We're putting a home-help robot into a mock kitchen so that older volunteers can live with it and tell us what's useful. It should hang from an overhead gantry, so the floor stays free. I picture a torso with a stereo head and two seven-axis arms, one gripping and one wiping. We'll build two a year. I'd like parts and making to stay near $150,000 each, and I don't want money tied up in anything that only pays back at hundreds.

The kitchen is 3.1 m square outside its partition walls, which are 2.1 m high. It stands in a 4.7 m square bay under a 3.4 m ceiling. The landlord won't let us load the ceiling or the partitions, but the concrete floor takes M12 anchors. Everything fixed has to stay outside or above those walls, and the whole thing must weigh under 550 kg. A cabinet nearby gives 48 V and 2 kW, plus 2 A at 24 V.

The torso needs 2.7 m of travel each way, at 0.25 m/s or better. The gripper should pick things up as low as 0.5 m above the floor, and open to 120 mm for jars and boxes. Each arm has to carry 1 kg at full stretch for about ten seconds. Our other tools have ISO 9409-1-31.5-4-M5 faces, so both wrists must take them. It works indoors, a few hours a day, with people right beside it. If someone hits stop or the power fails, nothing overhead may roll or sink.

**Design reasoning**

**Loads that hang over people**

1. **The worst pose sets the torso.** With torso and arms level, I estimate 33 kg beyond the first pitch joint at a mean 0.9 m, plus 1 kg in each hand at 2.15 m. That makes 34 kg m, or about 330 N m. This moment also reaches the yaw joint's bearing, the carriage and the bridge.

2. **The lowest pick sets the lengths.** The first pitch axis is 2573 mm up. Links of 410 and 366, 330 more to the shoulders, and 1044 from shoulder pitch to grip put the hand at 423 mm.

**Standing round a kitchen that can't carry anything**

3. **Four uprights on the floor.** Ceiling and partitions are ruled out, so 80 x 80 uprights stand outside the kitchen's corners on 200 mm feet, each with four anchors. The 80 x 160 beams have their underside at 2460 mm.

4. **Aluminium profiles, not steel tube.** Steel of 160 x 80 x 5 weighs 18 kg/m. The 15.1 m of end and side beams would take 273 kg, half the allowance. Catalogue profiles also come with grooves for nuts, so they need no welding jig.

5. **Stiff corners without knee braces in the room.** A 12 mm flat diagonal lies under each corner. A 20 mm plate holds each side beam square to its upright. Bending stiffness goes with thickness cubed, so it is 37 times that of the 6 mm plates elsewhere.

**Moving the torso about**

6. **Two bridge beams, not one.** A single beam would take the 330 N m in twist. Two 40 x 80 beams 380 mm apart turn it into 870 N up and down. A 40 x 40 chord below and just outside each, on five brackets, helps with the bending.

7. **Belts, not screws.** At 0.25 m/s a screw of 20 mm lead turns at 750 rpm. Even with both ends held firmly, a 20 mm screw 3.7 m long whirls near 400, and a 32 mm one, at 23 kg, near 640. A coarser thread would turn slowly enough, but three such screws weigh 70 kg. Toothed belts 20 wide on 24-tooth pulleys do the work, and a line shaft keeps the bridge's ends in step. Each axis gets 12 N m / 0.0306 m = 390 N. About 150 kg at 0.5 m/s² needs 75 N plus drag.

**A torso that folds under a low ceiling**

8. **Folding links, not a sliding mast.** Bringing the shoulders down takes 1.1 m of stroke. A one-piece mast would rise that far above the deck at 2.92 m, to 4.0 m. Links lying side by side need nothing above, and the elbow turns 150° each way.

9. **Strain wave gears.** A planetary gear with 5 arcmin of play lets the hand move 3 mm at 2.15 m, from one joint alone. Two drive sizes at 160:1 serve five axes. The large motor gives 2.3 × 160 × 0.75, or about 275 N m.

| Axis | Needs, about | Rated / peak |
|---|---|---|
| Torso yaw (at 1 rad/s²) | 50 N m | 275 / 484 |
| First pitch | 330 | 275 / 484 |
| Second pitch | 205 | 275 / 484 |
| Third pitch | 125 | 140 / 229 |
| Chest yaw | 80 | 140 / 229 |
| Shoulder | 31 | 12 / 37 |
| Elbow | 16 | 12 / 37 |
| Wrist pitch | 6 | 3.6 / 7.7 |
| Head | under 1 | 3 / 5 |

10. **The housing is the gear's case.** One milled 6061 housing holds a drive or bolts to the output of one. Three large and three small form the neck and the three links. At six of each a year, casting patterns don't pay. A 60 x 90 x 13 crossed roller bearing takes tilt and pull together in each large drive.

11. **A brake on every torso motor.** 2.8 N m × 160 = 448 N m holds the level torso without power.

**Arms and hands at two robots a year**

12. **Bought disc actuators in printed shells.** Carbon shells would be stiffer, but need moulds in four shapes for 24 shells a year. PA12 is printed up to nearly 10 mm thick in the necks instead. The price aim decides this.

13. **A parallel gripper.** A guide rod beside each finger keeps its tip parallel. One servo drives both fingers through 2:1 sectors: 2.6 × 2 × 0.9 / 2 = 2.3 N m each, or 31 N at 75 mm. Two rubber pads at a friction of 0.5 hold 31 N, against 10 N for 1 kg.

**Power across moving joints**

14. **Chains, then hollow shafts.** Two 68 x 40 cable chains feed bridge and carriage. Torso power and bus run from board to board through 12 mm sleeves in the joints. The arms' 20 mm loom stays outside, in loops that pay out as the torso moves; how they hang over the full ranges is to be tested. Arm power and signals pass slip rings.

**Making**

- Profiles: 6063, sawn, and tapped where screws enter the metal itself.
- Plates: 6061, laser-cut. Shapes stay flat; only the tow arm and the gripper's bracket are folded, from 5052.
- Drive cases, hubs and output plates: turned. In the cases, bearing seats and pilots are cut in one chucking.
- Housings: milled from block, with 10 mm corners in the pockets for the cutter.
- Covers, chest, head, arm shells and fingers: printed PA12, with clearances of 0.2 to 0.3 mm or more at fits.
- Pinion: hobbed steel. Sectors: hobbed 7075.
- Bought: guides, belts, servos, gear sets, motors, bearings, brakes, encoders, arm actuators, force sensors, cameras, safety unit and radio pendant with its receiver.

**Assembly and service**

1. Anchor the uprights, add beams and corner plates, square the frame, then fit the diagonals.
2. Fit the bridge on its trucks, then the deck and its electronics cage, the cable chains and the belts.
3. Build and try the torso on the bench, then hang it from the deck by eight M8 screws.
4. Add chest, head and arms, from the shoulder out.
5. Connect the cables and the loom, then test brakes and stops, the pendant's from all over the kitchen.

Two screws free each torso cover. A joint board comes off without releasing its brake. Four screws free the whole gripper.

**Check against the brief**

- Bay and ceiling: met; 4.08 x 4.19 m, and about 3.07 m to the highest cable.
- Clear of the kitchen: met; 3.49 m between the stop buttons, and the lowest cable across the room hangs near 2.36 m.
- Under 550 kg: estimated at 430 kg, to be weighed. Another 30 kg would still pass.
- Travel and speed: met; 3.06 and 3.00 m, at 0.3 m/s.
- Pick at 0.5 m: met at 423 mm, arm straight down. It can't reach the floor.
- Opening: met; 145 mm.
- 1 kg at full stretch: every arm joint is under its peak, but shoulder, elbow and wrist pass their ratings. Ten seconds is to be tested for heat.
- Tool face: met at both force sensors, with the tool neck removed, for tool faces under 50 mm across; the sensor's cable comes out just beyond that.
- Nothing rolls or sinks: met for the torso, with 448 N m of brake against 330. The gantry runs level and both its servos have brakes, but their torque isn't listed; the maker must give it, and the push they hold be worked out. Missed for arms, head and gripper, which have no brakes; the arms sink against their gears and a grip may loosen. Before any volunteer goes near, their actuators and the gripper's servo must be changed for ones with power-off brakes that hold the loaded arm and the grip, and that a helper can release joint by joint, without the robot's power, to free someone caught. The added weight must be worked into the shoulder's 31 N m, which is only 6 below its peak, and any larger case into the printed shells. The model doesn't have these brakes yet.
- 48 V, 2 kW: all axes at rated output and the electronics take about 1.4 kW before motor losses; to be tested.
- Two a year: open. The two sections with a spine for the guide rails must be found in stock, or be redrawn as stock profiles with a bar screwed on; no other made piece needs a mould, die or pattern.
- $150,000: not costed; it needs quotes before release. Stock profiles, flat plates, printed shells and shared drives serve it.
- People right beside it, a few hours a day: not shown. The gantry can push 390 N, 800 at peak, and neither it nor the torso feels a touch. Contact forces and pinch points must be worked out to ISO 13482, and sensing or padding added, before volunteers come near. Gear and bearing life is still to be calculated.

Other trade-offs: the level torso passes the first pitch joint's rating, so it shouldn't work there for long; the controller must limit the time, worked out from the motor's heat. Printed arms let a loaded hand sink by several millimetres. The frame may sway slowly, near 2 Hz by my estimate; both are to be tested. The stop buttons are outside the partitions, so whoever is in the kitchen needs a pendant. A cable would trail where older people walk, so each robot comes with a safety-rated radio pendant to wear. Its receiver sits on the upright under the inlet box, whose socket gives it 24 V and takes its two contacts into the stop circuit. That circuit opens whenever the receiver is unplugged or loses the signal. Receiver, room camera and lamps draw about 12 W, or 0.5 A of the 2 A. At full current, the gripper's servo stalled against one finger alone would overload the brass idler between the sectors or the finger's pin hole, so the controller limits its current to half of stall. That leaves 3.9 N m, against the 2.6 that the grip uses.

design.py (build123d, millimetres) builds the pieces and their assembly, and ends with product, the parts list, where each made piece names the folder of its shop programs. Its other words: bodies: what moves as one, the first standing still; joins: how the copies of a body hold; joints: a tree, each at 0 in the pose drawn; stops: copies that meet at the end of a range; loops: pins that close a linkage; couples: gears, screws, belts and cables; cables: drawn only; order: each copy with the way it comes from, and how far; show: about six seconds of the product at work; stands: false if it is held, hung or bolted down; mounted: what a wall, door or bench holds; yearly: how many are made in a year; spec: the ratings, loads, sizes and flows of such a product; drives: what moves each axis; tools: tool points with their payload. Part 1 of 5:

FILE: design.py
"""Ceiling gantry home robot: an overhead gantry, a folding five-axis torso, a stereo head and two seven-axis arms with a gripper and a wiper."""

import math
from bisect import bisect
from collections import defaultdict
from contextlib import contextmanager
from functools import cache
from itertools import accumulate
from types import SimpleNamespace as Sizes

from build123d import *


# ---------------------------------------------------------------- Screws, holes and turned outlines

PITCH = {2.5: 0.45, 3: 0.5, 4: 0.7, 5: 0.8, 6: 1, 8: 1.25}  # ISO 261, coarse
TAP_DRILL = {2.5: 2.05, 3: 2.5, 4: 3.3, 5: 4.2, 6: 5, 8: 6.8}
CLEAR = {2.5: 2.9, 3: 3.4, 4: 4.5, 5: 5.5, 6: 6.6, 8: 9}  # ISO 273, medium
CAP_HEAD = {2.5: (4.5, 2), 3: (5.5, 2.5), 4: (7, 3), 5: (8.5, 4), 6: (10, 5), 8: (13, 6)}  # ISO 4762: head, key
BUTTON_HEAD = {2.5: (4.7, 1.5), 3: (5.7, 2), 4: (7.6, 2.5), 5: (9.5, 3), 6: (10.5, 4), 8: (14, 5)}  # ISO 7380: head, key
SINK = 2.24  # ISO 10642: head over thread
SUNK = 0.3  # countersunk heads lie this far under the face
TAPPING, PILOT = 2.9, 2.3  # thread-forming screw and its hole in nylon
FIT, FINE_FIT = 0.04, 0.02  # clearance of a pilot, and of one that centres a gear, taken off the shaft; the large ones are turned to suit their bores
TIGHT, PIN_PLAY = 0.02, 0.2  # a pressed pin is larger than its hole, and the hole that it only clocks is wider
LEAD_IN = 0.5

UP = (Align.CENTER, Align.CENTER, Align.MIN)
DOWN = (Align.CENTER, Align.CENTER, Align.MAX)
FLIP = Rot(180, 0, 0)
PX, NX, PY, NY, PZ, NZ = (1, 0, 0), (-1, 0, 0), (0, 1, 0), (0, -1, 0), (0, 0, 1), (0, 0, -1)


def facing(point, normal, x=None):
    """A place whose z points along the normal."""
    return Plane(point, x_dir=x, z_dir=normal).location


def bolt_circle(diameter, count, z=0, start=0, down=False):
    return [Rot(0, 0, start + 360 * k / count) * Pos(diameter / 2, 0, z) * Rot(180 * down, 0, 0) for k in range(count)]


def radial(diameter, z, count=4, start=45):
    """Places round a cylinder, looking outward."""
    return [Rot(0, 0, start + 360 * k / count) * Pos(diameter / 2, 0, z) * Rot(0, 90, 0) for k in range(count)]


def corners(dx, dy, z=0, x=0, y=0, down=False):
    return [Pos(x + i * dx / 2, y + j * dy / 2, z) * Rot(180 * down, 0, 0) for i in (-1, 1) for j in (-1, 1)]


def within(frame, spots, lift=0):
    return [frame * spot * Pos(0, 0, lift) for spot in spots]


def bore(spots, diameter, depth):
    with Locations(*spots):
        Cylinder(diameter / 2, depth, align=DOWN, mode=Mode.SUBTRACT)


def tapped(spots, thread, depth):
    """Blind threads, with the tap drill three pitches deeper."""
    bore(spots, thread, depth)
    bore(spots, TAP_DRILL[thread], depth + 3 * PITCH[thread])


def countersunk(spots, thread, depth):
    bore(spots, CLEAR[thread], depth)
    mouth = SINK * thread / 2 + SUNK + 1
    with Locations(*within(Pos(), spots, 1)):
        Cone(CLEAR[thread] / 2, mouth, mouth - CLEAR[thread] / 2, align=DOWN, mode=Mode.SUBTRACT)


def disc(diameter, z0, z1, x=0, y=0, mode=Mode.ADD):
    with Locations((x, y, z0)):
        Cylinder(diameter / 2, z1 - z0, align=UP, mode=mode)


def slab(x0, x1, y0, y1, z0, z1, mode=Mode.ADD):
    with Locations(((x0 + x1) / 2, (y0 + y1) / 2, (z0 + z1) / 2)):
        Box(abs(x1 - x0), abs(y1 - y0), abs(z1 - z0), mode=mode)


def turned(*outline):
    """The half section of a round piece, from its corners (diameter, z) or (diameter, z, chamfer)."""
    points = []
    for k, (diameter, z, *edge) in enumerate(outline):
        corner = Vector(diameter / 2, z)
        sides = [Vector(p[0] / 2, p[1]) - corner for p in (outline[k - 1], outline[(k + 1) % len(outline)])]
        points += [corner + side.normalized() * edge[0] for side in sides] if edge else [corner]
    with BuildSketch(Plane.XZ) as section:
        Polygon(*[(p.X, p.Y) for p in points], align=None)
    return section.sketch


def make_ring(inside, outside, z0, z1):
    """A plain ring: a bearing's race, a seal, a spacer, a length of tube."""
    with BuildPart() as ring:
        disc(outside, z0, z1)
        disc(inside, z0, z1, mode=Mode.SUBTRACT)
    return ring.part


def make_screw(standard, thread, length):
    with BuildPart() as screw:
        if standard == "ISO4762":
            (head, key), top = CAP_HEAD[thread], thread
            outline = [(head, 0), (head, top, thread / 10)]
        elif standard == "ISO7380":
            (head, key), top = BUTTON_HEAD[thread], 0.55 * thread
            outline = [(head, 0), (head, 0.15 * top), (0.8 * head, 0.6 * top), (0.4 * head, top)]
        elif standard == "ISO10642":
            key, top = BUTTON_HEAD[thread][1], 0
            outline = [(SINK * thread, 0)]
        else:
            key, top = 2, 2.4
            outline = [(5.5, 0), (5.5, 1.4), (3.6, top)]
        neck = -(SINK - 1) * thread / 2 if standard == "ISO10642" else 0
        revolve(turned((0, -length), (thread, -length, thread / 10), (thread, neck), *outline, (0, top)), Axis.Z)
        with BuildSketch(Plane.XY.offset(top)):
            RegularPolygon(key / 2, 6, major_radius=False)
        extrude(amount=-0.4 * thread, mode=Mode.SUBTRACT)
    return screw.part


def make_set_screw(thread, length):
    with BuildPart() as screw:
        revolve(turned((0, -length), (thread, -length, thread / 6), (thread, 0, thread / 10), (0, 0)), Axis.Z)
        with BuildSketch():
            RegularPolygon(thread / 4, 6, major_radius=False)
        extrude(amount=-0.4 * length, mode=Mode.SUBTRACT)
    return screw.part


def make_spring_pin(diameter, length):
    with BuildPart() as pin:
        revolve(turned((0.6 * diameter, 0), (diameter + TIGHT, 0, diameter / 10), (diameter + TIGHT, length, diameter / 10), (0.6 * diameter, length)), Axis.Z)
        slab(0, diameter, -diameter / 20, diameter / 20, 0, length, Mode.SUBTRACT)
    return pin.part


def make_dowel(diameter, length):
    with BuildPart() as pin:
        revolve(turned((0, 0), (diameter, 0, diameter / 10), (diameter, length, diameter / 10), (0, length)), Axis.Z)
    return pin.part


def threads(spots, thread, depth, male=False):
    """The threads of a bought unit, as its data sheet lists them."""
    return [{"male": male, "d": thread, "pitch": PITCH[thread], "from": point(spot), "to": point(spot, 0, 0, -depth)} for spot in spots]


# ---------------------------------------------------------------- The lists that the assembly fills

places, bodies = defaultdict(list), defaultdict(list)
pieces, joins, joints, loops, couples, stops, drives, tools, cables = {}, [], [], [], [], [], [], [], []
orders = [[]]  # the order of assembly, and under it those of the groups being built aside

ALUMINIUM, EXTRUDED, NYLON = "aluminium 6061-T6", "aluminium 6063-T6", "PA12"
BRIGHT, BLACK, WHITE, GLOSS = "aluminium", "#141416 paint", "#ececf0 paint", "#0c0b0e paint"
SCREW_NAMES = {"ISO4762": "Cap screw M", "ISO7380": "Button screw M", "ISO10642": "Countersunk screw M", "ISO4026": "Set screw M", "TAPPING": "Tapping screw "}
PIN_SHEAR = {3: 6.32, 4: 11.24, 6: 26.04}  # ISO 8752: kN in double shear


def point(frame, *local):
    return [round(v, 3) for v in (frame * Pos(*local or (0, 0, 0))).position]


def way(frame, local=PZ):
    return [round(v, 6) for v in (frame * Pos(*local)).position - frame.position]


def made(material, finish, *names):
    for name in names:
        pieces[name] = {"folder": name.lower().replace(" ", "_"), "material": material, "finish": finish}


def bought(name, sold_as, material, finish, grams, **more):
    pieces[name] = {"bought": sold_as, "material": material, "finish": finish, "grams": grams, **more}


def copy_of(piece, body, at):
    places[piece].append(at)
    bodies[body].append(name := f"{piece}-{len(places[piece])}")
    return name


def step(names, frame, side, travel):
    orders[-1].append({"put": names, "from": way(frame, side), "travel": travel})
    return names


def put(piece, body, at, side=PZ, travel=150):
    """One copy, which comes in from that side of its own frame."""
    return step([copy_of(piece, body, at)], at, side, travel)[0]


def put_each(piece, body, spots, side=PZ, travel=150):
    """Several copies; those that come from one side share a step."""
    batches = defaultdict(list)
    for at in spots:
        batches[tuple(round(v, 3) for v in way(at, side))].append(at)
    return [name for batch in batches.values() for name in step([copy_of(piece, body, at) for at in batch], batch[0], side, travel)]


def put_unit(parts, side=PZ, travel=150):
    """The parts (piece, body, place) of one bought unit, which go in together."""
    return step([copy_of(*part) for part in parts], parts[0][2], side, travel)


def screws(standard, thread, length, body, frame, spots, lift=0, finish="blackened steel", travel=10):
    """Cap screws are of class 12.9, the others 10.9; every metric screw goes in with medium thread locker."""
    name = f"{SCREW_NAMES[standard]}{thread}x{length}"
    pieces.setdefault(name, {"bought": f"{standard} {'M' * (standard != 'TAPPING')}{thread}x{length}", "finish": finish})
    return put_each(name, body, within(frame, spots, lift - SUNK * (standard == "ISO10642")), PZ, length + travel)


def spring_pins(diameter, length, body, spots, holder, side=PZ):
    """Driven into the holder; a pin reaches from its place along z."""
    name = f"Spring pin {diameter}x{length}"
    bought(name, f"spring pin {diameter} x {length} to ISO 8752, {PIN_SHEAR[diameter]} kN in double shear", "spring steel", "blackened steel", round(0.0039 * diameter ** 2 * length, 1))
    pins = put_each(name, body, spots, side, length + 10)
    joins.extend([pin, holder, "press"] for pin in pins)
    return pins


def dowel(diameter, length, body, at, holder, side=PZ):
    name = f"Dowel {diameter}x{length}"
    pieces.setdefault(name, {"bought": f"ISO2338 {diameter}x{length}", "finish": "bright steel"})
    joins.append([put(name, body, at, side, length + 10), holder, "press"])


@contextmanager
def aside(name, frame, side=PZ, travel=200):
    """What is put within is built on the bench first, and then comes in as one."""
    orders.append([])
    yield
    steps = orders.pop()
    orders[-1].append({"group": name, "steps": steps})
    step([f"@{name}"], frame, side, travel)


def hinge(name, on, moves, frame, limit=None, drawn=0, axis=PZ):
    """A hinge about the frame's axis; its range is limit to each side of straight, counted from the angle at which it is drawn."""
    joints.append({"name": name, "type": "hinge", "on": on, "moves": moves, "at": point(frame), "axis": way(frame, axis)})
    if limit:
        joints[-1]["range"] = [-limit - drawn, limit - drawn]


def along(body, frame, *stations):
    """Stations (x, y, z, direction) of a cable on one body."""
    return [[body, point(frame, *s[:3]), way(frame, tuple(Vector(s[3]).normalized()))] for s in stations]


def cable(diameter, *runs, finish="black rubber"):
    cables.append({"d": diameter, "finish": finish, "through": [station for run in runs for station in run]})


# ---------------------------------------------------------------- Gantry: sizes

CELL, HALF_CELL = 80, 40  # the profiles' modules
SLOT, LIP, SLOT_DEEP, SLOT_WIDE, PROFILE_WALL = 8.2, 4.5, 12.8, 20, 3  # groove 8, for M8 slot nuts
CAP_SCREWS = 40  # square of the four small screw ports in an 80 cell
PLATE, TRUCK_PLATE, END_PLATE, FOOT_PLATE = 6, 8, 12, 12
CORNER_PLATE = 20  # holds a side beam square to its upright
FOOT, ANCHORS = 200, 150  # four M12 anchors of the building hold each foot

FRAME_X, FAR_Y = -360, 1690  # the frame's middle and the far beam's, from the torso's yaw axis
BEAM_LENGTH, BEAM_Z = 3740, 2460  # end beams, and their underside
SPAN = 3750  # between the end beams
MIDDLE_Y = FAR_Y - SPAN / 2
BEAM_TOP = BEAM_Z + 2 * CELL
UPRIGHT_X = BEAM_LENGTH / 2 + END_PLATE + HALF_CELL  # an upright at each corner, behind the room's partition walls
DIAGONAL_THICK, DIAGONAL_ON_END, DIAGONAL_ON_SIDE = 12, (210, 480), (165, 360)  # a flat tie across each corner, and its stretch under each beam, from where their middles cross
DRIVE_BEAM_HIGH, SPINE = 66, 11  # the guide rail is screwed into the spine
JOINING_PLATES, JOINING_PITCH, JOINING_WIDE, JOINING_LOW, JOINING_HIGH = 5, 800, 146, 30, 16

RAIL_LENGTH, RAIL_WIDE, RAIL_HIGH, RAIL_SINK, RAIL_V = 3640, 20, 17.5, 8.5, -16  # size 20 profile rail, ISO 12090
RAIL_SCREWS, RAIL_PITCH = 61, 60
BLOCK_LONG, BLOCK_WIDE, BLOCK_TOP, BLOCK_HOLES = 77.5, 44, 30, (36, 32)
RAIL_Z = BEAM_TOP + DRIVE_BEAM_HIGH
BUFFER_D, BUFFER_LONG, BUFFER_STUD = 30, 40, 10
BUFFER_BLOCK, BUFFER_BLOCK_WIDE = 50, 20  # holds a buffer of the carriage end-on

PULLEY_TEETH, BELT_PITCH, BELT_WIDE, BELT_INSIDE, BELT_BACK = 24, 8, 20, 28, 32  # HTD 8M, radii of the belt's faces; teeth not drawn
PULLEY_UNIT, PULLEY_UNIT_WIDE, PULLEY_HUB, PULLEY_SCREWS = 96, 64, 30, (72, 44)
SHAFT, KEY, SERVO_FLANGE, SERVO_PILOT, SERVO_PCD, SERVO_LONG = 14, 5, 60, 50, 70, 210  # DIN 6885 key
BELT_V = 24  # the bridge's belts lie this far outside the end beams' middles
CLAMP_LONG, CLAMP_WIDE, CLAMP_HIGH, CLAMP_TO_BELT = 80, 42, 26, 16
LINE_SHAFT_D = 50

TRUCK_Z = RAIL_Z + BLOCK_TOP
TRUCK_HALF, TRUCK_IN, TRUCK_OUT = 300, -90, 70
STUB_Z = TRUCK_Z + TRUCK_PLATE
BRIDGE_X, BRIDGE_Z = 190, STUB_Z + CELL  # middle and underside of the bridge's beams
BRIDGE_LENGTH = SPAN + 2 * TRUCK_OUT
CHORD_X, CHORD_LENGTH = BRIDGE_X + HALF_CELL, SPAN + 2 * TRUCK_IN - 16
STUB_X = (BRIDGE_X - 60, BRIDGE_X + 60)
TIE_LENGTH = 2 * (STUB_X[0] - HALF_CELL) - 2
CHORD_BRACKETS = [-160 + 740 * k for k in range(-2, 3)]
BRACKET_LONG, BRACKET_SHORT, BRACKET_WIDE, BRACKET_HOLE, BRACKET_STRUT = 80, 52, 36, 60, 10
TRAY_END, TRAY_PITCH, TRAY_LONG, TRAY_WIDE = 740, 555, 140, 80
CHAIN_WIDE, CHAIN_HIGH, CHAIN_RADIUS, CHAIN_LINK, CHAIN_LOWER, CHAIN_UPPER, CHAIN_V = 68, 40, 100, 50, 1800, 800, 82
CHAIN_END_LONG, CHAIN_END_THICK, CHAIN_END_AT = 70, 8, 40  # the bracket on a chain's moving end, and its middle from the last link's end
FRAME_CHAIN_X = -100  # the last link of the frame's chain, from the bridge's middle; its bend and brackets stop short of the corner
BRIDGE_TRAVEL = BEAM_LENGTH / 2 - BUFFER_LONG - TRUCK_HALF  # to each side of the frame's middle

DECK_Z, DECK_PLATE, DECK_HALF, DECK_FRONT, DECK_BACK = BRIDGE_Z + CELL + BLOCK_TOP, 10, 215, -470, 130
DECK_BLOCKS = (DECK_FRONT + 60, DECK_BACK - 60)
CARRIAGE_RANGE = (-1490, 1510)
CARRIAGE_RAIL_Y = (sum(CARRIAGE_RANGE) + DECK_FRONT + DECK_BACK) / 2
BUFFER_BLOCKS = [Pos(0, DECK_FRONT + CARRIAGE_RANGE[0] - BUFFER_LONG) * Rot(0, 0, -90), Pos(0, DECK_BACK + CARRIAGE_RANGE[1] + BUFFER_LONG) * Rot(0, 0, 90)]  # x away from the deck
BUFFER_BLOCK_HOLES = [Pos(x, 0, BUFFER_BLOCK) for x in (22, 41)]
BUFFER_SEAT = facing((0, 0, BLOCK_TOP + DECK_PLATE / 2), NX)
CARRIAGE_PULLEY_Z = DECK_Z + DECK_PLATE + CLAMP_TO_BELT + BELT_BACK
CAGE, CAGE_Y, CAGE_Z, POST, PANEL = 300, -305, 2705, 20, 3
POST_LENGTH = DECK_Z - CAGE_Z - PLATE
CAGE_BAR, CAGE_BRACE = 30, 22
POWER_BOARD, BOARD, STANDOFF = (250, 230), 1.6, 12
POWER_BOARD_POSTS = corners(236, 180) + corners(120, 120)  # the inner four take the push on the plugs
TERMINAL_X, TERMINAL_Y, OUTLET_X = 40, 70, 5  # the power board's five plugs
BASE_PCD, BASE_SPIGOT = 146, 130  # the torso's flange

ENDS = [Pos(FRAME_X, FAR_Y, 0), Pos(FRAME_X, FAR_Y - SPAN, 0) * Rot(0, 0, 180)]  # x along an end beam, y outward
RAIL_HOLES = [(k - (RAIL_SCREWS - 1) / 2) * RAIL_PITCH for k in range(RAIL_SCREWS)]
JOINING_HOLES = [Pos(i * HALF_CELL, j * CELL, PLATE) for j in range(3) for i in (-1, 1)]
TRUCK_BLOCK_HOLES = [s for x in (-BRIDGE_X, BRIDGE_X) for s in corners(*BLOCK_HOLES, TRUCK_PLATE, x, RAIL_V)]
TRUCK_STUB_HOLES = [Pos(s * x, y, 0) * FLIP for s in (-1, 1) for x in STUB_X for y in (TRUCK_IN + 20, TRUCK_OUT - 15)]
TRUCK_TIE_HOLES = [Pos(x, TRUCK_IN + 20, 0) * FLIP for x in (-50, 50)]
HOME_SWITCH, HOME_LONG, HOME_GAP = Pos(-65, -HALF_CELL - 5, 0) * FLIP, 50, 1
HOME_REACH = TRUCK_Z - (BEAM_TOP + HALF_CELL + JOINING_HIGH) - HOME_GAP
DECK_SWITCH, FLAG, FLAG_THICK = Pos(-164, -170, 0) * FLIP, (60, 65), 10  # the carriage's switch and the flag at each end of its travel
FLAG_HOLES = [Pos(x, 0, FLAG_THICK) for x in (-15, 15)]
CHAIN_END_HOLES = [Pos(x, 0, 0) for x in (-20, 20)]
TOW_PLATE_X, TOW_PLATE_Y = -FRAME_CHAIN_X - CHAIN_END_AT, (48, CHAIN_V + CHAIN_WIDE / 2)
TOW_PLATE_HOLES = within(Pos(TOW_PLATE_X, TRUCK_OUT - 12, TRUCK_PLATE), CHAIN_END_HOLES)
DIAGONAL_SCREWS = (35, 35 + CELL)  # from each tip
DIAGONAL_END_HOLES = [Pos(DIAGONAL_ON_END[1] - back, 0) for back in DIAGONAL_SCREWS]
DIAGONAL_SIDE_HOLES = [Pos(0, DIAGONAL_ON_SIDE[1] - back) for back in DIAGONAL_SCREWS]
CLAMP_HOLES = corners(60, 32, CLAMP_HIGH - 10)
TRAY_HOLES = [Pos(x, 0, 0) * FLIP for x in (-20, 20)]
CHAIN_HOLES = [Pos(0, y, 4) for y in (-20, 20)]
PULLEY_UNIT_HOLES = [facing((-PULLEY_UNIT / 2 + 20, i * PULLEY_SCREWS[0] / 2, j * PULLEY_SCREWS[1] / 2), PX) for i in (-1, 1) for j in (-1, 1)]
SERVO_HOLES = bolt_circle(SERVO_PCD, 4, PULLEY_UNIT_WIDE / 2, 45)
DECK_BLOCK_HOLES = [s for x in (-BRIDGE_X, BRIDGE_X) for y in DECK_BLOCKS for s in corners(*BLOCK_HOLES[::-1], DECK_PLATE, x, y)]
DECK_CLAMP = Pos(BRIDGE_X, -170, DECK_PLATE) * Rot(0, 0, 90)
TOW_Y, TOW_HOLES = TRAY_END - CHAIN_LOWER + CHAIN_UPPER - CHAIN_END_AT, within(Rot(0, 0, 90), CHAIN_END_HOLES, PANEL)
TOW_X, TOW_RISE, TOW_REACH, TOW_WIDE, TOW_FOOT, TOW_BEND = 232, 48, 112, 70, (-12, 21), 4
BOX_HOLES = corners(120, 130)  # one pattern on the cage's panels serves converter, computer and safety unit
SWITCH_HOLES = [Pos(x, 0, 0) * FLIP for x in (-55, 55)]
SWITCH_Y = -CAGE / 2 + 14
COMPUTER_DEEP, SAFETY_DEEP = 80, 60
SOCKET_ROW, SOCKET_PITCH, SOCKET_DEEP = 32, 26, 8  # nine sockets on the inner face of each
FUSE_BLOCK, FUSE_BLOCK_HOLES = (100, 45, 35), [Pos(x, 0, 0) * FLIP for x in (-40, 40)]
LOOM, CLIP_REACH, CLIP_HIGH, CLIP_FOOT = 20, 22, 12.2, 1.6  # the loom's clips are DIN 3016
DECK_CLIP = Pos(-52, DECK_BACK - 20, DECK_PLATE)
TIES, TIE_BASE, TIE_V, TIE_DROP = (-1370, 240, 780, 1190), 28, -22, 11  # hold the cables under the far beam


# ---------------------------------------------------------------- Gantry: profiles


def slot_outline(grow=0):
    """A groove in a face that looks along +y, or the wall round it."""
    half = [(SLOT / 2 + grow, 1), (SLOT / 2 + grow, grow - LIP), (SLOT_WIDE / 2 + grow, grow - LIP), (SLOT_WIDE / 2 + grow, -LIP - 2.5 - grow / 2), (SLOT / 2 + 0.7 + grow / 2, -SLOT_DEEP - grow)]
    if grow:
        half = [(SLOT_WIDE / 2 + grow, -1), *half[3:]]
    return half[::-1] + [(-x, y) for x, y in half]


def cell_section(cells):
    """80 x 80, or several such cells along y: a groove in each outer face, a screw port in the middle and, in a single cell only, four on the diagonal webs."""
    middles = [(k - (cells - 1) / 2) * CELL for k in range(cells)]
    grooves = [Pos(s * HALF_CELL, y) * Rot(0, 0, -90 * s) for s in (-1, 1) for y in middles] + [Pos(0, s * cells * HALF_CELL) * Rot(0, 0, 90 - 90 * s) for s in (-1, 1)]
    with BuildSketch() as section:
        RectangleRounded(CELL, cells * CELL, 3)
        Rectangle(CELL - 2 * PROFILE_WALL, cells * CELL - 2 * PROFILE_WALL, mode=Mode.SUBTRACT)
        with Locations(*grooves):
            Polygon(*slot_outline(PROFILE_WALL), align=None)
            Polygon(*slot_outline(), align=None, mode=Mode.SUBTRACT)
        with Locations(*[(0, y) for y in middles]):
            for turn in (45, -45):
                Rectangle((CELL - PROFILE_WALL) * math.sqrt(2), PROFILE_WALL, rotation=turn)
            Circle(7.5)
            Circle(TAP_DRILL[8] / 2, mode=Mode.SUBTRACT)
            if cells == 1:
                with GridLocations(CAP_SCREWS, CAP_SCREWS, 2, 2):
                    Circle(5.8)
                    Circle(TAP_DRILL[6] / 2, mode=Mode.SUBTRACT)
    return section.sketch


def light_section(cells, spine=False):
    """40 x 40 or 40 x 80, with a screw port in each cell; a spine takes the place of the upper groove."""
    middles = [(k - (cells - 1) / 2) * HALF_CELL for k in range(cells)]
    top = cells * HALF_CELL / 2
    grooves = [Pos(s * HALF_CELL / 2, y) * Rot(0, 0, -90 * s) for s in (-1, 1) for y in middles] + [Pos(0, s * top) * Rot(0, 0, 90 - 90 * s) for s in ((-1,) if spine else (-1, 1))]
    with BuildSketch() as section:
        RectangleRounded(HALF_CELL, 2 * top, 3)
        with Locations(*grooves):
            Polygon(*slot_outline(), align=None, mode=Mode.SUBTRACT)
        with Locations(*[(0, y) for y in middles]):
            Circle(TAP_DRILL[8] / 2, mode=Mode.SUBTRACT)
        with GridLocations(HALF_CELL - 9.6, 2 * top - 9.6, 2, 2):
            Rectangle(5, 5, mode=Mode.SUBTRACT)
        if cells == 2:
            Polygon((17, 7), (11, 7), (4, 13), (-4, 13), (-11, 7), (-17, 7), (-17, -7), (-11, -7), (-4, -13), (4, -13), (11, -7), (17, -7), align=None, mode=Mode.SUBTRACT)
    return section.sketch


def along_x(section, length):
    """A profile laid along x about the origin, its section's y upward."""
    extrude(Plane.YZ.offset(-length / 2) * section, length, dir=PX)


def end_ports(length, heights):
    return [facing((s * length / 2, 0, z), (s, 0, 0)) for s in (-1, 1) for z in heights]


def make_upright():
    with BuildPart() as upright:
        extrude(cell_section(1), BEAM_TOP - FOOT_PLATE, dir=PZ)
        bore(corners(CAP_SCREWS, CAP_SCREWS, down=True), 6, 16)
    return upright.part


def make_beam(length):
    """80 x 160: the end beams and the side beams."""
    with BuildPart() as beam:
        along_x(cell_section(2), length)
        bore(end_ports(length, (-HALF_CELL, HALF_CELL)), 8, 20)
    return beam.part


def make_drive_beam():
    """Carries the guide rail on its spine; the belt's lower run passes through it."""
    inside = DRIVE_BEAM_HIGH - 2 * PROFILE_WALL
    with BuildSketch() as section:
        with Locations((0, DRIVE_BEAM_HIGH / 2)):
            RectangleRounded(CELL, DRIVE_BEAM_HIGH, 3)
            Rectangle(CELL - 2 * PROFILE_WALL, inside, mode=Mode.SUBTRACT)
        with Locations((RAIL_V, DRIVE_BEAM_HIGH - SPINE / 2)):
            Rectangle(12, SPINE)
        with Locations((4, DRIVE_BEAM_HIGH / 2)):
            Rectangle(PROFILE_WALL, inside)
        with Locations(Pos(-HALF_CELL, HALF_CELL) * Rot(0, 0, 90)):
            Polygon(*slot_outline(PROFILE_WALL), align=None)
            Polygon(*slot_outline(), align=None, mode=Mode.SUBTRACT)
    with BuildPart() as beam:
        along_x(section.sketch, BEAM_LENGTH)
        bore([Pos(x, RAIL_V, DRIVE_BEAM_HIGH) for x in RAIL_HOLES], 5, SPINE)
    return beam.part


def make_bridge_beam():
    with BuildPart() as beam:
        along_x(light_section(2, spine=True), BRIDGE_LENGTH)
        bore(end_ports(BRIDGE_LENGTH, (-20, 20)), 8, 20)
        tapped([Pos(CARRIAGE_RAIL_Y - MIDDLE_Y + x, 0, HALF_CELL) for x in RAIL_HOLES], 5, 10.5)
        tapped([Pos(hole.position.Y - MIDDLE_Y, 0, HALF_CELL) for block in BUFFER_BLOCKS for hole in within(block, BUFFER_BLOCK_HOLES)], 6, 11.8)
    return beam.part


def make_light_bar(length):
    """40 x 40: the bridge's chords and the ties between its trucks' stubs."""
    with BuildPart() as bar:
        along_x(light_section(1), length)
    return bar.part


def make_truck_stub():
    with BuildPart() as stub:
        extrude(cell_section(1), TRUCK_OUT - TRUCK_IN, dir=PZ)
        bore(corners(CAP_SCREWS, CAP_SCREWS, down=True), 6, 16)
    return stub.part


def make_buffer_block():
    with BuildPart() as block:
        slab(0, BUFFER_BLOCK, -BUFFER_BLOCK_WIDE / 2, BUFFER_BLOCK_WIDE / 2, 0, BUFFER_BLOCK)
        tapped([BUFFER_SEAT], 8, BUFFER_STUD + 2)
        countersunk(BUFFER_BLOCK_HOLES, 6, BUFFER_BLOCK)
    return block.part


def make_cage_post():
    with BuildPart() as post:
        Box(POST, POST, POST_LENGTH)
        tapped([Pos(0, 0, POST_LENGTH / 2), Pos(0, 0, -POST_LENGTH / 2) * FLIP], 6, 13)
        for z in (-1, 1):  # one thread across serves a panel on either side
            bore([facing((POST / 2, 0, z * (POST_LENGTH / 2 - 30)), PX), facing((0, POST / 2, z * (POST_LENGTH / 2 - 40)), PY)], 4, POST)
    return post.part


# ---------------------------------------------------------------- Gantry: plates


def sheet(x0, x1, y0, y1, thickness, radius=4):
    with BuildSketch() as outline:
        with Locations(((x0 + x1) / 2, (y0 + y1) / 2)):
            RectangleRounded(x1 - x0, y1 - y0, radius)
    extrude(outline.sketch, thickness)


def window(x, y, wide, high, thickness, radius=5):
    with BuildSketch() as outline:
        with Locations((x, y)):
            RectangleRounded(wide, high, radius)
    extrude(outline.sketch, thickness, mode=Mode.SUBTRACT)


def make_foot():
    with BuildPart() as foot:
        sheet(-FOOT / 2, FOOT / 2, -FOOT / 2, FOOT / 2, FOOT_PLATE, 12)
        bore(corners(ANCHORS, ANCHORS, FOOT_PLATE), 14, FOOT_PLATE)
        countersunk(corners(CAP_SCREWS, CAP_SCREWS, down=True), 6, FOOT_PLATE)
    return foot.part


def make_joining_plate(thickness=PLATE):
    with BuildPart() as plate:
        sheet(-JOINING_WIDE / 2, JOINING_WIDE / 2, -JOINING_LOW, 2 * CELL + JOINING_HIGH, thickness, 8)
        bore(within(Pos(), JOINING_HOLES, thickness - PLATE), CLEAR[8], thickness)
    return plate.part


def make_corner_plate():
    """Two screws each go into the side beam's end, the upright and the end beam."""
    return make_joining_plate(CORNER_PLATE)


def make_corner_diagonal():
    """Lies under an end beam, along x, and a side beam, along y; turned over, it fits the next corner."""
    (x0, x1), (y0, y1), half = DIAGONAL_ON_END, DIAGONAL_ON_SIDE, HALF_CELL
    with BuildPart() as diagonal:
        with BuildSketch() as outline:
            Polygon((x0, -half), (x1, -half), (x1, half), (half, y1), (-half, y1), (-half, y0), (half, y0), (x0, half), align=None)
            fillet(outline.vertices(), 10)
        extrude(amount=DIAGONAL_THICK)
        bore(within(Pos(), DIAGONAL_END_HOLES + DIAGONAL_SIDE_HOLES, DIAGONAL_THICK), CLEAR[8], DIAGONAL_THICK)
    return diagonal.part


def make_flag():
    """On a bridge beam's lower groove; its top edge passes under the carriage's switch."""
    top = DECK_Z - HOME_REACH - HOME_GAP - BRIDGE_Z - 20
    with BuildPart() as flag:
        sheet(-FLAG[0] / 2, FLAG[0] / 2, top - FLAG[1], top, FLAG_THICK)
        countersunk(FLAG_HOLES, 8, FLAG_THICK)
    return flag.part


def pulley_seat(x, y):
    """In an end plate: the belt's window and the threads of the pulley unit."""
    window(x, y, BELT_WIDE + 4, 2 * BELT_BACK + 8, END_PLATE)
    bore(corners(*PULLEY_SCREWS[::-1], END_PLATE, x, y), 6, END_PLATE)


def make_end_plate(hand):
    """Closes an end beam; x runs outward across it, or inward for the other hand, and y up from its underside."""
    top, pulley = TRUCK_Z + 22 - BEAM_Z, 2 * CELL + PULLEY_UNIT / 2
    with BuildPart() as plate:
        with BuildSketch() as outline:
            reach = BELT_V + PULLEY_UNIT_WIDE / 2
            Polygon(*[(hand * x, y) for x, y in [(-HALF_CELL, 0), (HALF_CELL, 0), (HALF_CELL, 2 * CELL), (reach, 2 * CELL), (reach, top), (-HALF_CELL, top)][::hand]], align=None)
            fillet(outline.vertices(), 3)
        extrude(amount=END_PLATE)
        pulley_seat(hand * BELT_V, pulley)
        bore([Pos(hand * RAIL_V, TRUCK_Z + TRUCK_PLATE / 2 - BEAM_Z, END_PLATE)], 8, END_PLATE)
        countersunk([Pos(0, y, END_PLATE) for y in (HALF_CELL, 3 * HALF_CELL)], 8, END_PLATE)
    return plate.part


def make_bridge_end_plate():
    pulley = CARRIAGE_PULLEY_Z - BRIDGE_Z
    with BuildPart() as plate:
        sheet(-PULLEY_UNIT_WIDE / 2, PULLEY_UNIT_WIDE / 2, 0, pulley + PULLEY_UNIT / 2, END_PLATE)
        pulley_seat(0, pulley)
        countersunk([Pos(0, y, END_PLATE) for y in (20, 60)], 8, END_PLATE)
    return plate.part


def make_truck_plate():
    with BuildPart() as plate:
        sheet(-TRUCK_HALF, TRUCK_HALF, TRUCK_IN, TRUCK_OUT, TRUCK_PLATE)
        countersunk(TRUCK_BLOCK_HOLES + TOW_PLATE_HOLES, 5, TRUCK_PLATE)
        bore(TRUCK_STUB_HOLES + TRUCK_TIE_HOLES, CLEAR[8], TRUCK_PLATE)
        bore([HOME_SWITCH], 8, TRUCK_PLATE)
        bore(within(Pos(0, BELT_V, 0) * FLIP, CLAMP_HOLES, 10 - CLAMP_HIGH), 5, TRUCK_PLATE)
    return plate.part


def make_tow_plate():
    """Under the near truck; it takes the moving end of the frame's cable chain."""
    with BuildPart() as plate:
        sheet(TOW_PLATE_X - TOW_WIDE / 2, TOW_PLATE_X + TOW_WIDE / 2, *TOW_PLATE_Y, TRUCK_PLATE)
        bore(TOW_PLATE_HOLES, 5, TRUCK_PLATE)
        countersunk(within(Pos(TOW_PLATE_X, CHAIN_V, TRUCK_PLATE), CHAIN_END_HOLES), 5, TRUCK_PLATE)
    return plate.part


def make_stub_cap():
    with BuildPart() as cap:
        sheet(-HALF_CELL, HALF_CELL, -HALF_CELL, HALF_CELL, PANEL, 3)
        bore(corners(CAP_SCREWS, CAP_SCREWS, PANEL), CLEAR[6], PANEL)
    return cap.part


def make_chain_bracket():
    with BuildPart() as bracket:
        sheet(-TRAY_WIDE / 2, TRAY_WIDE / 2, -20, TRAY_LONG - 20, PLATE, 6)
        bore(TRAY_HOLES, CLEAR[8], PLATE)
        bore(within(Pos(0, CHAIN_V, PLATE - 4), CHAIN_HOLES), 5, PLATE)
    return bracket.part


def make_deck():
    with BuildPart() as deck:
        sheet(-DECK_HALF, DECK_HALF, DECK_FRONT, DECK_BACK, DECK_PLATE, 8)
        sheet(DECK_HALF - 20, TOW_X + 14, TOW_Y - TOW_WIDE / 2, TOW_Y + TOW_WIDE / 2, DECK_PLATE, 6)
        window(0, CAGE_Y - 10, CAGE - 2 * POST - 10, CAGE - 20, DECK_PLATE, 15)
        window(0, -115, 200, 44, DECK_PLATE, 15)
        bore([Pos(0, 0, DECK_PLATE)], BASE_SPIGOT + 0.4, DECK_PLATE)
        bore(bolt_circle(BASE_PCD, 8, DECK_PLATE, 22.5), CLEAR[8], DECK_PLATE)
        countersunk(DECK_BLOCK_HOLES, 5, DECK_PLATE)
        bore(corners(CAGE - POST, CAGE - POST, DECK_PLATE, y=CAGE_Y), CLEAR[6], DECK_PLATE)
        bore(within(DECK_CLAMP, CLAMP_HOLES, 10 - CLAMP_HIGH) + within(Pos(TOW_X, TOW_Y, DECK_PLATE - PANEL), TOW_HOLES) + [DECK_CLIP], 5, DECK_PLATE)
        bore([DECK_SWITCH], 8, DECK_PLATE)
    return deck.part


def make_tow_arm():
    """A Z of sheet that takes the cable chain's moving end."""
    (back, web), top = TOW_FOOT, TOW_RISE + PANEL
    with BuildPart() as arm:
        with BuildSketch(Plane.XZ) as side:
            Polygon((back, 0), (web, 0), (web, TOW_RISE), (TOW_REACH, TOW_RISE), (TOW_REACH, top), (web - PANEL, top), (web - PANEL, PANEL), (back, PANEL), align=None)
            for x, z, radius in ((web, 0, TOW_BEND + PANEL), (web - PANEL, PANEL, TOW_BEND), (web, TOW_RISE, TOW_BEND), (web - PANEL, top, TOW_BEND + PANEL)):
                fillet(side.vertices().sort_by_distance((x, z, 0))[0], radius)
        extrude(amount=TOW_WIDE / 2, both=True)
        bore(TOW_HOLES + within(Pos(CHORD_X + CHAIN_V - TOW_X, 0, TOW_RISE), TOW_HOLES), CLEAR[5], PANEL)
    return arm.part


def make_cage_floor():
    """A frame with a diagonal cross, through which the power board shows."""
    inner = CAGE - 2 * CAGE_BAR
    with BuildSketch() as windows:
        Rectangle(inner, inner)
        for turn in (45, -45):
            Rectangle(2 * CAGE, CAGE_BRACE, rotation=turn, mode=Mode.SUBTRACT)
        with GridLocations(inner, inner, 2, 2):
            Rectangle(2 * CAGE_BAR + 14, 2 * CAGE_BAR + 14, mode=Mode.SUBTRACT)
        fillet(windows.vertices(), 3)
    with BuildPart() as floor:
        sheet(-CAGE / 2, CAGE / 2, -CAGE / 2, CAGE / 2, PLATE, 3)
        extrude(windows.sketch, PLATE, mode=Mode.SUBTRACT)
        countersunk(corners(CAGE - POST, CAGE - POST, down=True), 6, PLATE)
        bore(within(Pos(), POWER_BOARD_POSTS, PLATE), 3, PLATE)
        bore(within(Pos(0, SWITCH_Y, 0), SWITCH_HOLES), CLEAR[4], PLATE)
    return floor.part


def make_cage_panel():
    with BuildPart() as panel:
        sheet(-CAGE / 2, CAGE / 2, -POST_LENGTH / 2 + 2, POST_LENGTH / 2 - 2, PANEL)
        for rise in (0, 20):  # the side panels' screws and the back panel's
            bore(corners(CAGE - POST, POST_LENGTH - 60 - rise, PANEL), CLEAR[4], PANEL)
        bore(within(Pos(0, 0, PANEL), BOX_HOLES), CLEAR[4], PANEL)
        countersunk(within(Rot(0, 180, 0), FUSE_BLOCK_HOLES, PANEL), 3, PANEL)
        window(100, 40, 30, 60, PANEL, 10)
    return panel.part


def make_power_board():
    with BuildPart() as board:
        sheet(-POWER_BOARD[0] / 2, POWER_BOARD[0] / 2, -POWER_BOARD[1] / 2, POWER_BOARD[1] / 2, BOARD)
        bore(within(Pos(), POWER_BOARD_POSTS, BOARD), 3.2, BOARD)
    return board.part


# ---------------------------------------------------------------- Gantry: bought units


def make_slot_nut(count):
    """Its shoulders bear under the groove's lips, and a sprung ball, which presses on the groove's floor, keeps it where it is put; the double one has its threads 80 apart."""
    half = (count - 1) * HALF_CELL + 10
    with BuildPart() as nut:
        with BuildSketch(Plane.YZ):
            outline = [(4.3, -6.4), (6.75, -4), (6.75, 0), (3.9, 0), (3.9, 1.2)]
            Polygon(*outline, *[(-y, z) for y, z in outline[::-1]], align=None)
        extrude(amount=half, both=True)
        disc(3, LIP - SLOT_DEEP, -6, half - 3)
        bore(slot_nut_holes(count), 8, 8)
    return nut.part


def slot_nut_holes(count):
    return [Pos((k - (count - 1) / 2) * CELL, 0, 1.2) for k in range(count)]


def make_corner_bracket(strut=0):
    """Die-cast gusset: the short leg lies along x with a slot, the long one along z. Its ribs are full, or open but for a strut."""
    with BuildPart() as bracket:
        with BuildSketch(Plane.XZ):
            Polygon((0, 0), (BRACKET_SHORT, 0), (BRACKET_SHORT, PLATE), (PLATE, BRACKET_LONG), (0, BRACKET_LONG), align=None)
            if strut:
                Polygon((PLATE, PLATE), (BRACKET_SHORT - strut, PLATE), (PLATE, BRACKET_LONG - 1.6 * strut), align=None, mode=Mode.SUBTRACT)
        extrude(amount=BRACKET_WIDE / 2, both=True)
        slab(PLATE, BRACKET_SHORT, 3 - BRACKET_WIDE / 2, BRACKET_WIDE / 2 - 3, PLATE, BRACKET_LONG, Mode.SUBTRACT)
        with BuildSketch():
            SlotCenterPoint((30, 0), (HALF_CELL, 0), CLEAR[8])
        extrude(amount=PLATE, mode=Mode.SUBTRACT)
        bore([facing((PLATE, 0, BRACKET_HOLE), PX)], CLEAR[8], PLATE)
    return bracket.part


def rail_section(play):
    w, waist = RAIL_WIDE / 2 + play, 7.3 + play
    half = [(w, -play), (w, 8), (waist, 10), (waist, 12), (w, 14), (w, RAIL_HIGH + play)]
    with BuildSketch() as section:
        Polygon(*half, *[(-y, z) for y, z in half[::-1]], align=None)
    return section.sketch


def make_guide_rail():
    with BuildPart() as rail:
        along_x(rail_section(0), RAIL_LENGTH)
        holes = [Pos(x, 0, RAIL_HIGH) for x in RAIL_HOLES]
        bore(holes, 6, RAIL_HIGH)
        bore(holes, 9.5, RAIL_SINK)
    return rail.part


def make_guide_block():
    with BuildPart() as block:
        slab(-25.25, 25.25, -BLOCK_WIDE / 2, BLOCK_WIDE / 2, 4.6, BLOCK_TOP)
        slab(-BLOCK_LONG / 2, BLOCK_LONG / 2, 1 - BLOCK_WIDE / 2, BLOCK_WIDE / 2 - 1, 4.6, BLOCK_TOP - 1.5)
        extrude(Plane.YZ * rail_section(0.05), BLOCK_LONG, both=True, mode=Mode.SUBTRACT)
        bore(corners(*BLOCK_HOLES, BLOCK_TOP), 5, 7)
    return block.part


def make_buffer():
    with BuildPart() as buffer:
        revolve(turned((0, -BUFFER_STUD), (8, -BUFFER_STUD), (8, 0), (BUFFER_D, 0), (BUFFER_D, BUFFER_LONG, 1), (0, BUFFER_LONG)), Axis.Z)
    return buffer.part


def keyed(diameter, z0, z1, mode=Mode.ADD, play=0):
    disc(diameter + play, z0, z1, mode=mode)
    slab(0, diameter / 2 + 2 + play, -(KEY + play) / 2, (KEY + play) / 2, z0, z1, mode)


def make_pulley_unit():
    """Turns the belt at a beam's end; the pulley's axis is z, and the open side at -x seats on the end plate."""
    with BuildPart() as unit:
        Box(PULLEY_UNIT, PULLEY_UNIT, PULLEY_UNIT_WIDE)
        chamfer(unit.edges().filter_by(Axis.Z), 2)
        disc(76, -14, 14, mode=Mode.SUBTRACT)
        slab(-PULLEY_UNIT / 2, 0, -38, 38, -14, 14, Mode.SUBTRACT)
        disc(PULLEY_HUB + 0.06, -PULLEY_UNIT, PULLEY_UNIT, mode=Mode.SUBTRACT)
        bore(PULLEY_UNIT_HOLES, CLEAR[6], 20)
        bore(within(Pos(), PULLEY_UNIT_HOLES, PULLEY_UNIT), 11, PULLEY_UNIT)
        bore([Pos(0, 0, PULLEY_UNIT_WIDE / 2)], SERVO_PILOT, 3.5)
        bore(SERVO_HOLES, 5, 8)
    return unit.part


def make_pulley():
    with BuildPart() as pulley:
        disc(PULLEY_HUB, -PULLEY_UNIT_WIDE / 2 + 0.5, PULLEY_UNIT_WIDE / 2 - 0.5)
        disc(2 * BELT_INSIDE, -12, 12)
        for z in (-13.8, 11):
            disc(2 * BELT_BACK + 4, z, z + 2.8)
        keyed(SHAFT, -PULLEY_UNIT, PULLEY_UNIT, Mode.SUBTRACT, 0.02)
    return pulley.part

def make_belt(centres):
    with BuildPart() as belt:
        with BuildSketch():
            SlotCenterToCenter(centres, 2 * BELT_BACK)
            SlotCenterToCenter(centres, 2 * BELT_INSIDE, mode=Mode.SUBTRACT)
        extrude(amount=BELT_WIDE / 2, both=True)
    return belt.part


def make_belt_clamp():
    """Holds both ends of an open belt by their teeth."""
    with BuildPart() as clamp:
        Box(CLAMP_LONG, CLAMP_WIDE, CLAMP_HIGH, align=UP)
        slab(-CLAMP_LONG, CLAMP_LONG, -BELT_WIDE / 2 - 0.1, BELT_WIDE / 2 + 0.1, CLAMP_TO_BELT, CLAMP_TO_BELT + BELT_BACK - BELT_INSIDE, Mode.SUBTRACT)
        bore(CLAMP_HOLES, CLEAR[5], CLAMP_HIGH)
        bore(within(Pos(), CLAMP_HOLES, 10), 9, 10)
    return clamp.part


def make_gantry_servo():
    """Stands on a pulley unit's cheek: flange, planetary head, motor and drive."""
    z = PULLEY_UNIT_WIDE / 2
    with BuildPart() as servo:
        slab(-SERVO_FLANGE / 2, SERVO_FLANGE / 2, -SERVO_FLANGE / 2, SERVO_FLANGE / 2, z, z + 10)
        disc(SERVO_FLANGE - 2, z, z + 75)
        with BuildSketch(Plane.XY.offset(z + 75)):
            RegularPolygon(SERVO_FLANGE / 2, 8, major_radius=False, rotation=22.5)
        extrude(amount=SERVO_LONG - 75)
        slab(-15, 15, 0, SERVO_FLANGE / 2 + 15, z + SERVO_LONG - 50, z + SERVO_LONG - 10)
        disc(SERVO_PILOT - FIT, z - 3, z)
        disc(PULLEY_HUB + 2, z - 3, z, mode=Mode.SUBTRACT)
        disc(SHAFT + 6.06, z, z + 30, mode=Mode.SUBTRACT)
        bore(within(Pos(), SERVO_HOLES, 10), CLEAR[5], 10)
    return servo.part


def make_gantry_servo_shaft():
    z = PULLEY_UNIT_WIDE / 2
    with BuildPart() as shaft:
        keyed(SHAFT, 2, z - 0.5)
        disc(SHAFT + 6, z - 0.5, z + 29.9)
    return shaft.part


def make_line_shaft():
    """Keeps the bridge's two ends in step."""
    half = SPAN / 2 + BELT_V
    face = half - PULLEY_UNIT_WIDE / 2
    with BuildPart() as shaft:
        keyed(SHAFT, 2 - half, half - 2)
        disc(SHAFT + 6, -face - 0.5, face + 0.5)
        disc(LINE_SHAFT_D, 10 - face, face - 10)
        for s in (-1, 1):
            disc(LINE_SHAFT_D + 8, s * (face - 40) - 30, s * (face - 40) + 30)
    return shaft.part


def make_cable_chain():
    rise, half = 2 * CHAIN_RADIUS, CHAIN_HIGH / 2
    bend = (CHAIN_LOWER, half + CHAIN_RADIUS)
    with BuildPart() as chain:
        with BuildSketch(Plane.XZ):
            with Locations(bend):
                Circle(CHAIN_RADIUS + half)
                Circle(CHAIN_RADIUS - half, mode=Mode.SUBTRACT)
                Rectangle(rise, 2 * rise, align=(Align.MAX, Align.CENTER), mode=Mode.SUBTRACT)
            for z, length in ((half, CHAIN_LOWER + 15), (half + rise, CHAIN_UPPER)):
                with Locations((CHAIN_LOWER, z)):
                    Rectangle(length, CHAIN_HIGH, align=(Align.MAX, Align.CENTER))
        extrude(amount=CHAIN_WIDE / 2, both=True)
        slab(-CHAIN_LINK, CHAIN_LOWER + rise, 6 - CHAIN_WIDE / 2, CHAIN_WIDE / 2 - 6, -1, 2 * rise, Mode.SUBTRACT)
        bars = [Pos(x, 0, z) for x in range(0, CHAIN_LOWER, CHAIN_LINK) for z in (2, CHAIN_HIGH - 2) if x or z == 2]
        bars += [Pos(CHAIN_LOWER - x, 0, rise + z) for x in range(CHAIN_LINK, CHAIN_UPPER, CHAIN_LINK) for z in (2, CHAIN_HIGH - 2)]
        bars += [Pos(bend[0], 0, bend[1]) * Rot(0, turn, 0) * Pos(0, 0, r) for turn in range(15, 180, 30) for r in (CHAIN_RADIUS - half + 3, CHAIN_RADIUS + half - 3)]
        with Locations(*bars):
            Box(26, CHAIN_WIDE - 10, 4)
        bore(CHAIN_HOLES, CLEAR[5], 4)
    return chain.part


def make_chain_end():
    """The bracket on a chain's last link, with two threads for what tows it."""
    half, inner = CHAIN_END_LONG / 2, CHAIN_WIDE / 2 + 0.2
    with BuildPart() as bracket:
        slab(-half, half, -inner - 2, inner + 2, -CHAIN_END_THICK - CHAIN_HIGH, 0)
        slab(-half, half, -inner, inner, -CHAIN_END_THICK - CHAIN_HIGH, 0.2 - CHAIN_END_THICK, Mode.SUBTRACT)
        bore(CHAIN_END_HOLES, 5, CHAIN_END_THICK)
    return bracket.part


def make_loom_clip():
    with BuildPart() as clip:
        with BuildSketch(Plane.XZ):
            Polygon((-7, 0), (CLIP_REACH, 0), (CLIP_REACH, CLIP_FOOT), (-7, CLIP_FOOT), align=None)
            with Locations((CLIP_REACH, CLIP_HIGH)):
                Circle(LOOM / 2 + 2)
                Circle(LOOM / 2, mode=Mode.SUBTRACT)
        extrude(amount=6, both=True)
        bore([Pos(0, 0, CLIP_FOOT)], CLEAR[5], CLIP_FOOT)
    return clip.part


def make_cable_tie():
    with BuildPart() as tie:
        sheet(-TIE_BASE / 2, TIE_BASE / 2, -TIE_BASE / 2, TIE_BASE / 2, 3, 2)
        with BuildSketch(Plane.YZ):
            with Locations((0, TIE_DROP)):
                Circle(TIE_DROP - 2)
                Circle(TIE_DROP - 3.5, mode=Mode.SUBTRACT)
        extrude(amount=2.4, both=True)
    return tie.part


def make_signal_lamp():
    with BuildPart() as lamp:
        with BuildSketch(Plane.XZ) as half:
            Polygon((0, -10), (4, -10), (4, 0), (24, 0), (24, 38), (0, 38), align=None)
            fillet(half.vertices().sort_by_distance((24, 38, 0))[0], 22)
        revolve(axis=Axis.Z)
    return lamp.part


def make_room_camera():
    """A bullet camera on a square foot, which one of a joining plate's screws holds."""
    with BuildPart() as camera:
        sheet(-58, 14, -14, 58, 4, 6)
        disc(36, 4, 50, -30, 30)
        with Locations(Pos(-30, 30, 45) * Rot(35, -25, 0)):
            Cylinder(31, 110, align=UP)
            with Locations((0, 0, 110)):
                Cylinder(27, 14, align=DOWN, mode=Mode.SUBTRACT)
        bore([Pos(0, 0, 4)], CLEAR[8], 4)
    return camera.part


def make_stop_button_box():
    with BuildPart() as station:
        sheet(-34, 34, -34, 34, 53, 6)
        slab(-12, 12, -56, 56, 0, PLATE)
        revolve(turned((0, 53), (29.5, 53), (29.5, 73), (40, 75), (40, 92, 5), (0, 92)), Axis.Z)
        bore([Pos(0, y, PLATE) for y in (-45, 45)], CLEAR[8], PLATE)
    return station.part


def make_inlet_box():
    with BuildPart() as box:
        sheet(-38, 38, -34, 34, 60, 6)
        slab(-12, 12, -56, 56, 0, PLATE)
        with Locations(facing((38, 0, 32), PX)):
            Cylinder(16, 22, align=UP)
        disc(18, 60, 70)  # the socket for a stop pendant
        bore([Pos(0, y, PLATE) for y in (-45, 45)], CLEAR[8], PLATE)
    return box.part


def make_pendant_receiver():
    """Holds the stop circuit closed while it hears the radio pendant."""
    with BuildPart() as receiver:
        sheet(-38, 38, -60, 60, 50, 6)
        slab(-12, 12, -86, 86, 0, PLATE)
        bore(RECEIVER_HOLES, CLEAR[8], PLATE)
    return receiver.part


def make_converter():
    """Hangs behind the cage with its fan downward; y is up."""
    with BuildPart() as converter:
        slab(-75, 75, -98, 85, 0, 62)
        with BuildSketch(Plane((15, -98, 31), z_dir=NY)):
            for radius in (27, 19, 11):
                Circle(radius)
                Circle(radius - 5, mode=Mode.SUBTRACT)
            for turn in (0, 90):
                Rectangle(60, 4, rotation=turn, mode=Mode.SUBTRACT)
        extrude(amount=-8, mode=Mode.SUBTRACT)
        slab(-68, -36, -110, -98, 15, 45)
        bore(within(Pos(), corners(120, 130, down=True)), 4, 7)
    return converter.part


def make_cage_box(deep):
    """A finned unit on a side panel, with a row of sockets toward the middle of the cage."""
    with BuildPart() as box:
        slab(-120, 120, -72, 90, 0, deep)
        with Locations(*[(0, y, deep) for y in range(-60, 90, 14) if abs(y - SOCKET_ROW) > 14]):
            Box(240, 6, 6, align=DOWN, mode=Mode.SUBTRACT)
        with Locations(*[(k * SOCKET_PITCH, SOCKET_ROW, deep) for k in range(-4, 5)]):
            Box(16, 14, SOCKET_DEEP, align=DOWN, mode=Mode.SUBTRACT)
        bore(corners(120, 130, down=True), 4, 7)
    return box.part


def make_fuse_block():
    long, wide, high = FUSE_BLOCK
    with BuildPart() as block:
        sheet(-long / 2, long / 2, -wide / 2, wide / 2, high - 8)
        with Locations(*[(14 * k - 35, 0, high) for k in range(6)]):
            Box(5, 19, 8, align=DOWN)
        bore(FUSE_BLOCK_HOLES, 3, 7)
    return block.part


def make_network_switch():
    with BuildPart() as switch:
        slab(-62, 62, -14, 14, 0, 44)
        with Locations(*[(x, -14, z) for x in (-36, -12, 12, 36) for z in (12, 32)]):
            Box(15, 16, 12, mode=Mode.SUBTRACT)
        bore(SWITCH_HOLES, 4, 7)
    return switch.part


def make_home_switch():
    """Looks down on the top edges of the joining plates, which mark the bridge's place, or of the carriage's flags. Its thread sets the gap."""
    with BuildPart() as switch:
        revolve(turned((0, HOME_REACH - HOME_LONG), (8, HOME_REACH - HOME_LONG, 0.5), (8, 0), (14, 0), (14, 4), (8, 4), (8, HOME_REACH, 0.5), (0, HOME_REACH)), Axis.Z)
    return switch.part


def make_standoff():
    with BuildPart() as standoff:
        with BuildSketch():
            RegularPolygon(2.75, 6, major_radius=False)
        extrude(amount=STANDOFF)
        disc(3, -6, 0)
        bore([Pos(0, 0, STANDOFF)], 3, 7)
    return standoff.part


made(EXTRUDED, BRIGHT, "Upright", "End beam", "Side beam", "Drive beam", "Bridge beam", "Bridge chord", "Truck stub", "Truck tie")
made(ALUMINIUM, BRIGHT, "Foot", "Corner plate", "Corner diagonal", "Left end plate", "Right end plate", "Bridge end plate", "Truck plate", "Tow plate", "Chain bracket", "Deck", "Buffer block", "Flag", "Cage post", "Cage floor")
made(ALUMINIUM, "#b9b4b8 paint", "Joining plate")
made(ALUMINIUM, BLACK, "Stub cap", "Cage panel")
made("aluminium 5052-H32", BRIGHT, "Tow arm")
made("FR4", "#1f5a50 plastic", "Power board")
bought("Slot nut", "T-slot nut with spring ball for profile, slot 8, M8, steel", "mild steel", "zinc steel", 12, threads=threads(slot_nut_holes(1), 8, 7.6))
bought("Double slot nut", "T-slot nut bar with spring ball for profile, slot 8, 2 x M8 at 80, steel", "mild steel", "zinc steel", 62, threads=threads(slot_nut_holes(2), 8, 7.6))
bought("Corner bracket", "die-cast corner bracket 80 x 52 for profile slot 8", "aluminium A380", BRIGHT, 90)
bought("Strut bracket", "die-cast strut bracket 80 x 52 for profile slot 8", "aluminium A380", BRIGHT, 80)
GUIDE = f"profile rail and carriage 20, standard, {RAIL_LENGTH} long, 17.8 kN"
bought("Guide rail", GUIDE, "bearing steel", "ground steel", 8030)
bought("Guide block", GUIDE, "bearing steel", "ground steel", 300, threads=threads(corners(*BLOCK_HOLES, BLOCK_TOP), 5, 7))
bought("Buffer", "rubber buffer 30 x 40 with stud M8", "rubber", "black rubber", 48, threads=threads([Pos()], 8, BUFFER_STUD, male=True))
REVERSE_UNIT = "timing belt reverse unit HTD 8M, 24 teeth, on two ball bearings, bore 14 with keyway"
bought("Pulley unit", REVERSE_UNIT, "aluminium", BLACK, 1250, threads=threads(SERVO_HOLES, 5, 8))
bought("Pulley", REVERSE_UNIT, "steel", "bright steel", 520)
bought("Bridge belt", "timing belt HTD 8M, 20 wide, steel cords, open, 7.9 m", "rubber", "black rubber", 950, flexible=True)
bought("Carriage belt", "timing belt HTD 8M, 20 wide, steel cords, open, 8.2 m", "rubber", "black rubber", 990, flexible=True)
bought("Belt clamp", "toothed belt clamp and tensioner for HTD 8M, 20 wide", "aluminium", BRIGHT, 200)
GANTRY_SERVO = "servo motor 48 V 400 W with drive, brake, absolute encoder and planetary gearbox 10 to 1, 12 N m"
bought("Gantry servo", GANTRY_SERVO, "aluminium", BLACK, 2700)
bought("Gantry servo shaft", GANTRY_SERVO, "steel", "bright steel", 110)
bought("Line shaft", "line shaft, tube 50 with clamp hubs and keyed steel journals 14", "aluminium", "#2a282c paint", 4200)
ENERGY_CHAIN = "energy chain 68 x 40, bend radius 100, 2.9 m, with end brackets"
bought("Cable chain", ENERGY_CHAIN, "PA6", "black plastic", 2900)
bought("Chain end", ENERGY_CHAIN, "PA6", "black plastic", 60, threads=threads(CHAIN_END_HOLES, 5, CHAIN_END_THICK - 0.2))
bought("Loom clip", "P-clip DIN 3016, 20 x 12, lined with rubber", "mild steel", "blackened steel", 9)
bought("Cable tie", "cable tie 4.8 on a self-adhesive base 28 x 28", "PA6", "white plastic", 3)
bought("Signal lamp", "dome signal lamp 48 mm, LED, red, 24 V 1 W, stud M8", "PC", "#ff3020 plastic", 45, threads=threads([Pos()], 8, 10, male=True))
bought("Room camera", "network bullet camera, 24 V 5 W", "aluminium", WHITE, 420)
bought("Stop button box", "emergency stop mushroom 40 in a box 68 x 68 with a strap for profile, 2 NC", "ABS", "yellow plastic", 190)
bought("Inlet box", "junction box with circular connector, 48 V 42 A, 24 V 2 A, stop circuit, pendant socket with 24 V, and network", "aluminium", "grey paint", 420)
bought("Pendant receiver", "safety-rated radio stop: receiver 76 x 120 x 50 with a strap for profile, two contacts that open on loss of signal or power, 24 V 5 W, and a pendant to wear with its charger", "ABS", "black plastic", 350)
bought("Converter", "enclosed DC converter 48 V to 24 V, 600 W, with fan", "aluminium", "zinc steel", 1300, threads=threads(corners(120, 130, down=True), 4, 7))
bought("Computer", "fanless control computer, 24 V 60 W", "aluminium", BLACK, 2200, threads=threads(corners(120, 130, down=True), 4, 7))
bought("Safety unit", "two-channel safety relay unit with delayed contactors for 48 V 50 A and 24 V 20 A, and brake chopper, 24 V 8 W", "aluminium", "#2a1416 paint", 1200, threads=threads(corners(120, 130, down=True), 4, 7))
bought("Fuse block", "six-way blade fuse block, 32 V, with fuses of 7.5, 7.5, 5, 2, 1 and 1 A", "PA6", "black plastic", 110, threads=threads(FUSE_BLOCK_HOLES, 3, 7))
bought("Network switch", "network switch, 8 ports, 24 V 6 W", "steel", BLACK, 260, threads=threads(SWITCH_HOLES, 4, 7))
bought("Home switch", "inductive proximity switch M8 x 50 with lock nut, flush, 2 mm on all metals, 24 V 0.2 W", "stainless steel", "bright steel", 14, threads=threads([Pos()], 8, HOME_LONG - HOME_REACH, male=True))
bought("Standoff", "hexagon standoff M3 x 12, male-female, brass", "brass", "brass", 2.4, threads=threads([Pos()], 3, 6, male=True) + threads([Pos(0, 0, STANDOFF)], 3, 7))


# ---------------------------------------------------------------- Gantry: assembly


def slot_nuts(body, spots, piece="Slot nut"):
    """Nuts under places on a profile's face whose x runs along the groove; they slide in from the end."""
    put_each(piece, body, within(Pos(), spots, -LIP), PX, 4200)


def corner_bracket(body, at, reach, piece="Corner bracket"):
    put(piece, body, at, (1, 0, 1))
    screws("ISO7380", 8, 16, body, at, [Pos(reach, 0, PLATE), facing((PLATE, 0, BRACKET_HOLE), PX)])


def under_beam(diagonal, holes, groove):
    """The places on a beam's underside over these holes of a corner's diagonal."""
    return [facing((*point(diagonal * hole)[:2], BEAM_Z), NZ, groove) for hole in holes]


def pulley_unit(on, body, at, side=PX):
    unit, pulley = put_unit([("Pulley unit", on, at), ("Pulley", body, at)], side)
    screws("ISO4762", 6, 30, on, at, PULLEY_UNIT_HOLES)
    return pulley


def gantry_servo(on, body, at):
    parts = put_unit([("Gantry servo", on, at), ("Gantry servo shaft", body, at)])
    screws("ISO4762", 5, 16, on, at, SERVO_HOLES, 10)
    return parts


def guide(on, moves, at, blocks):
    put("Guide rail", on, at)
    screws("ISO4762", 5, 18, on, at, [Pos(x, 0, RAIL_HIGH - RAIL_SINK) for x in RAIL_HOLES])
    put_each("Guide block", moves, [at * Pos(x, 0, 0) for x in blocks], PX, RAIL_LENGTH)


def chain_bracket(body, at):
    put("Chain bracket", body, at, NZ)
    screws("ISO7380", 8, 16, body, at, TRAY_HOLES)
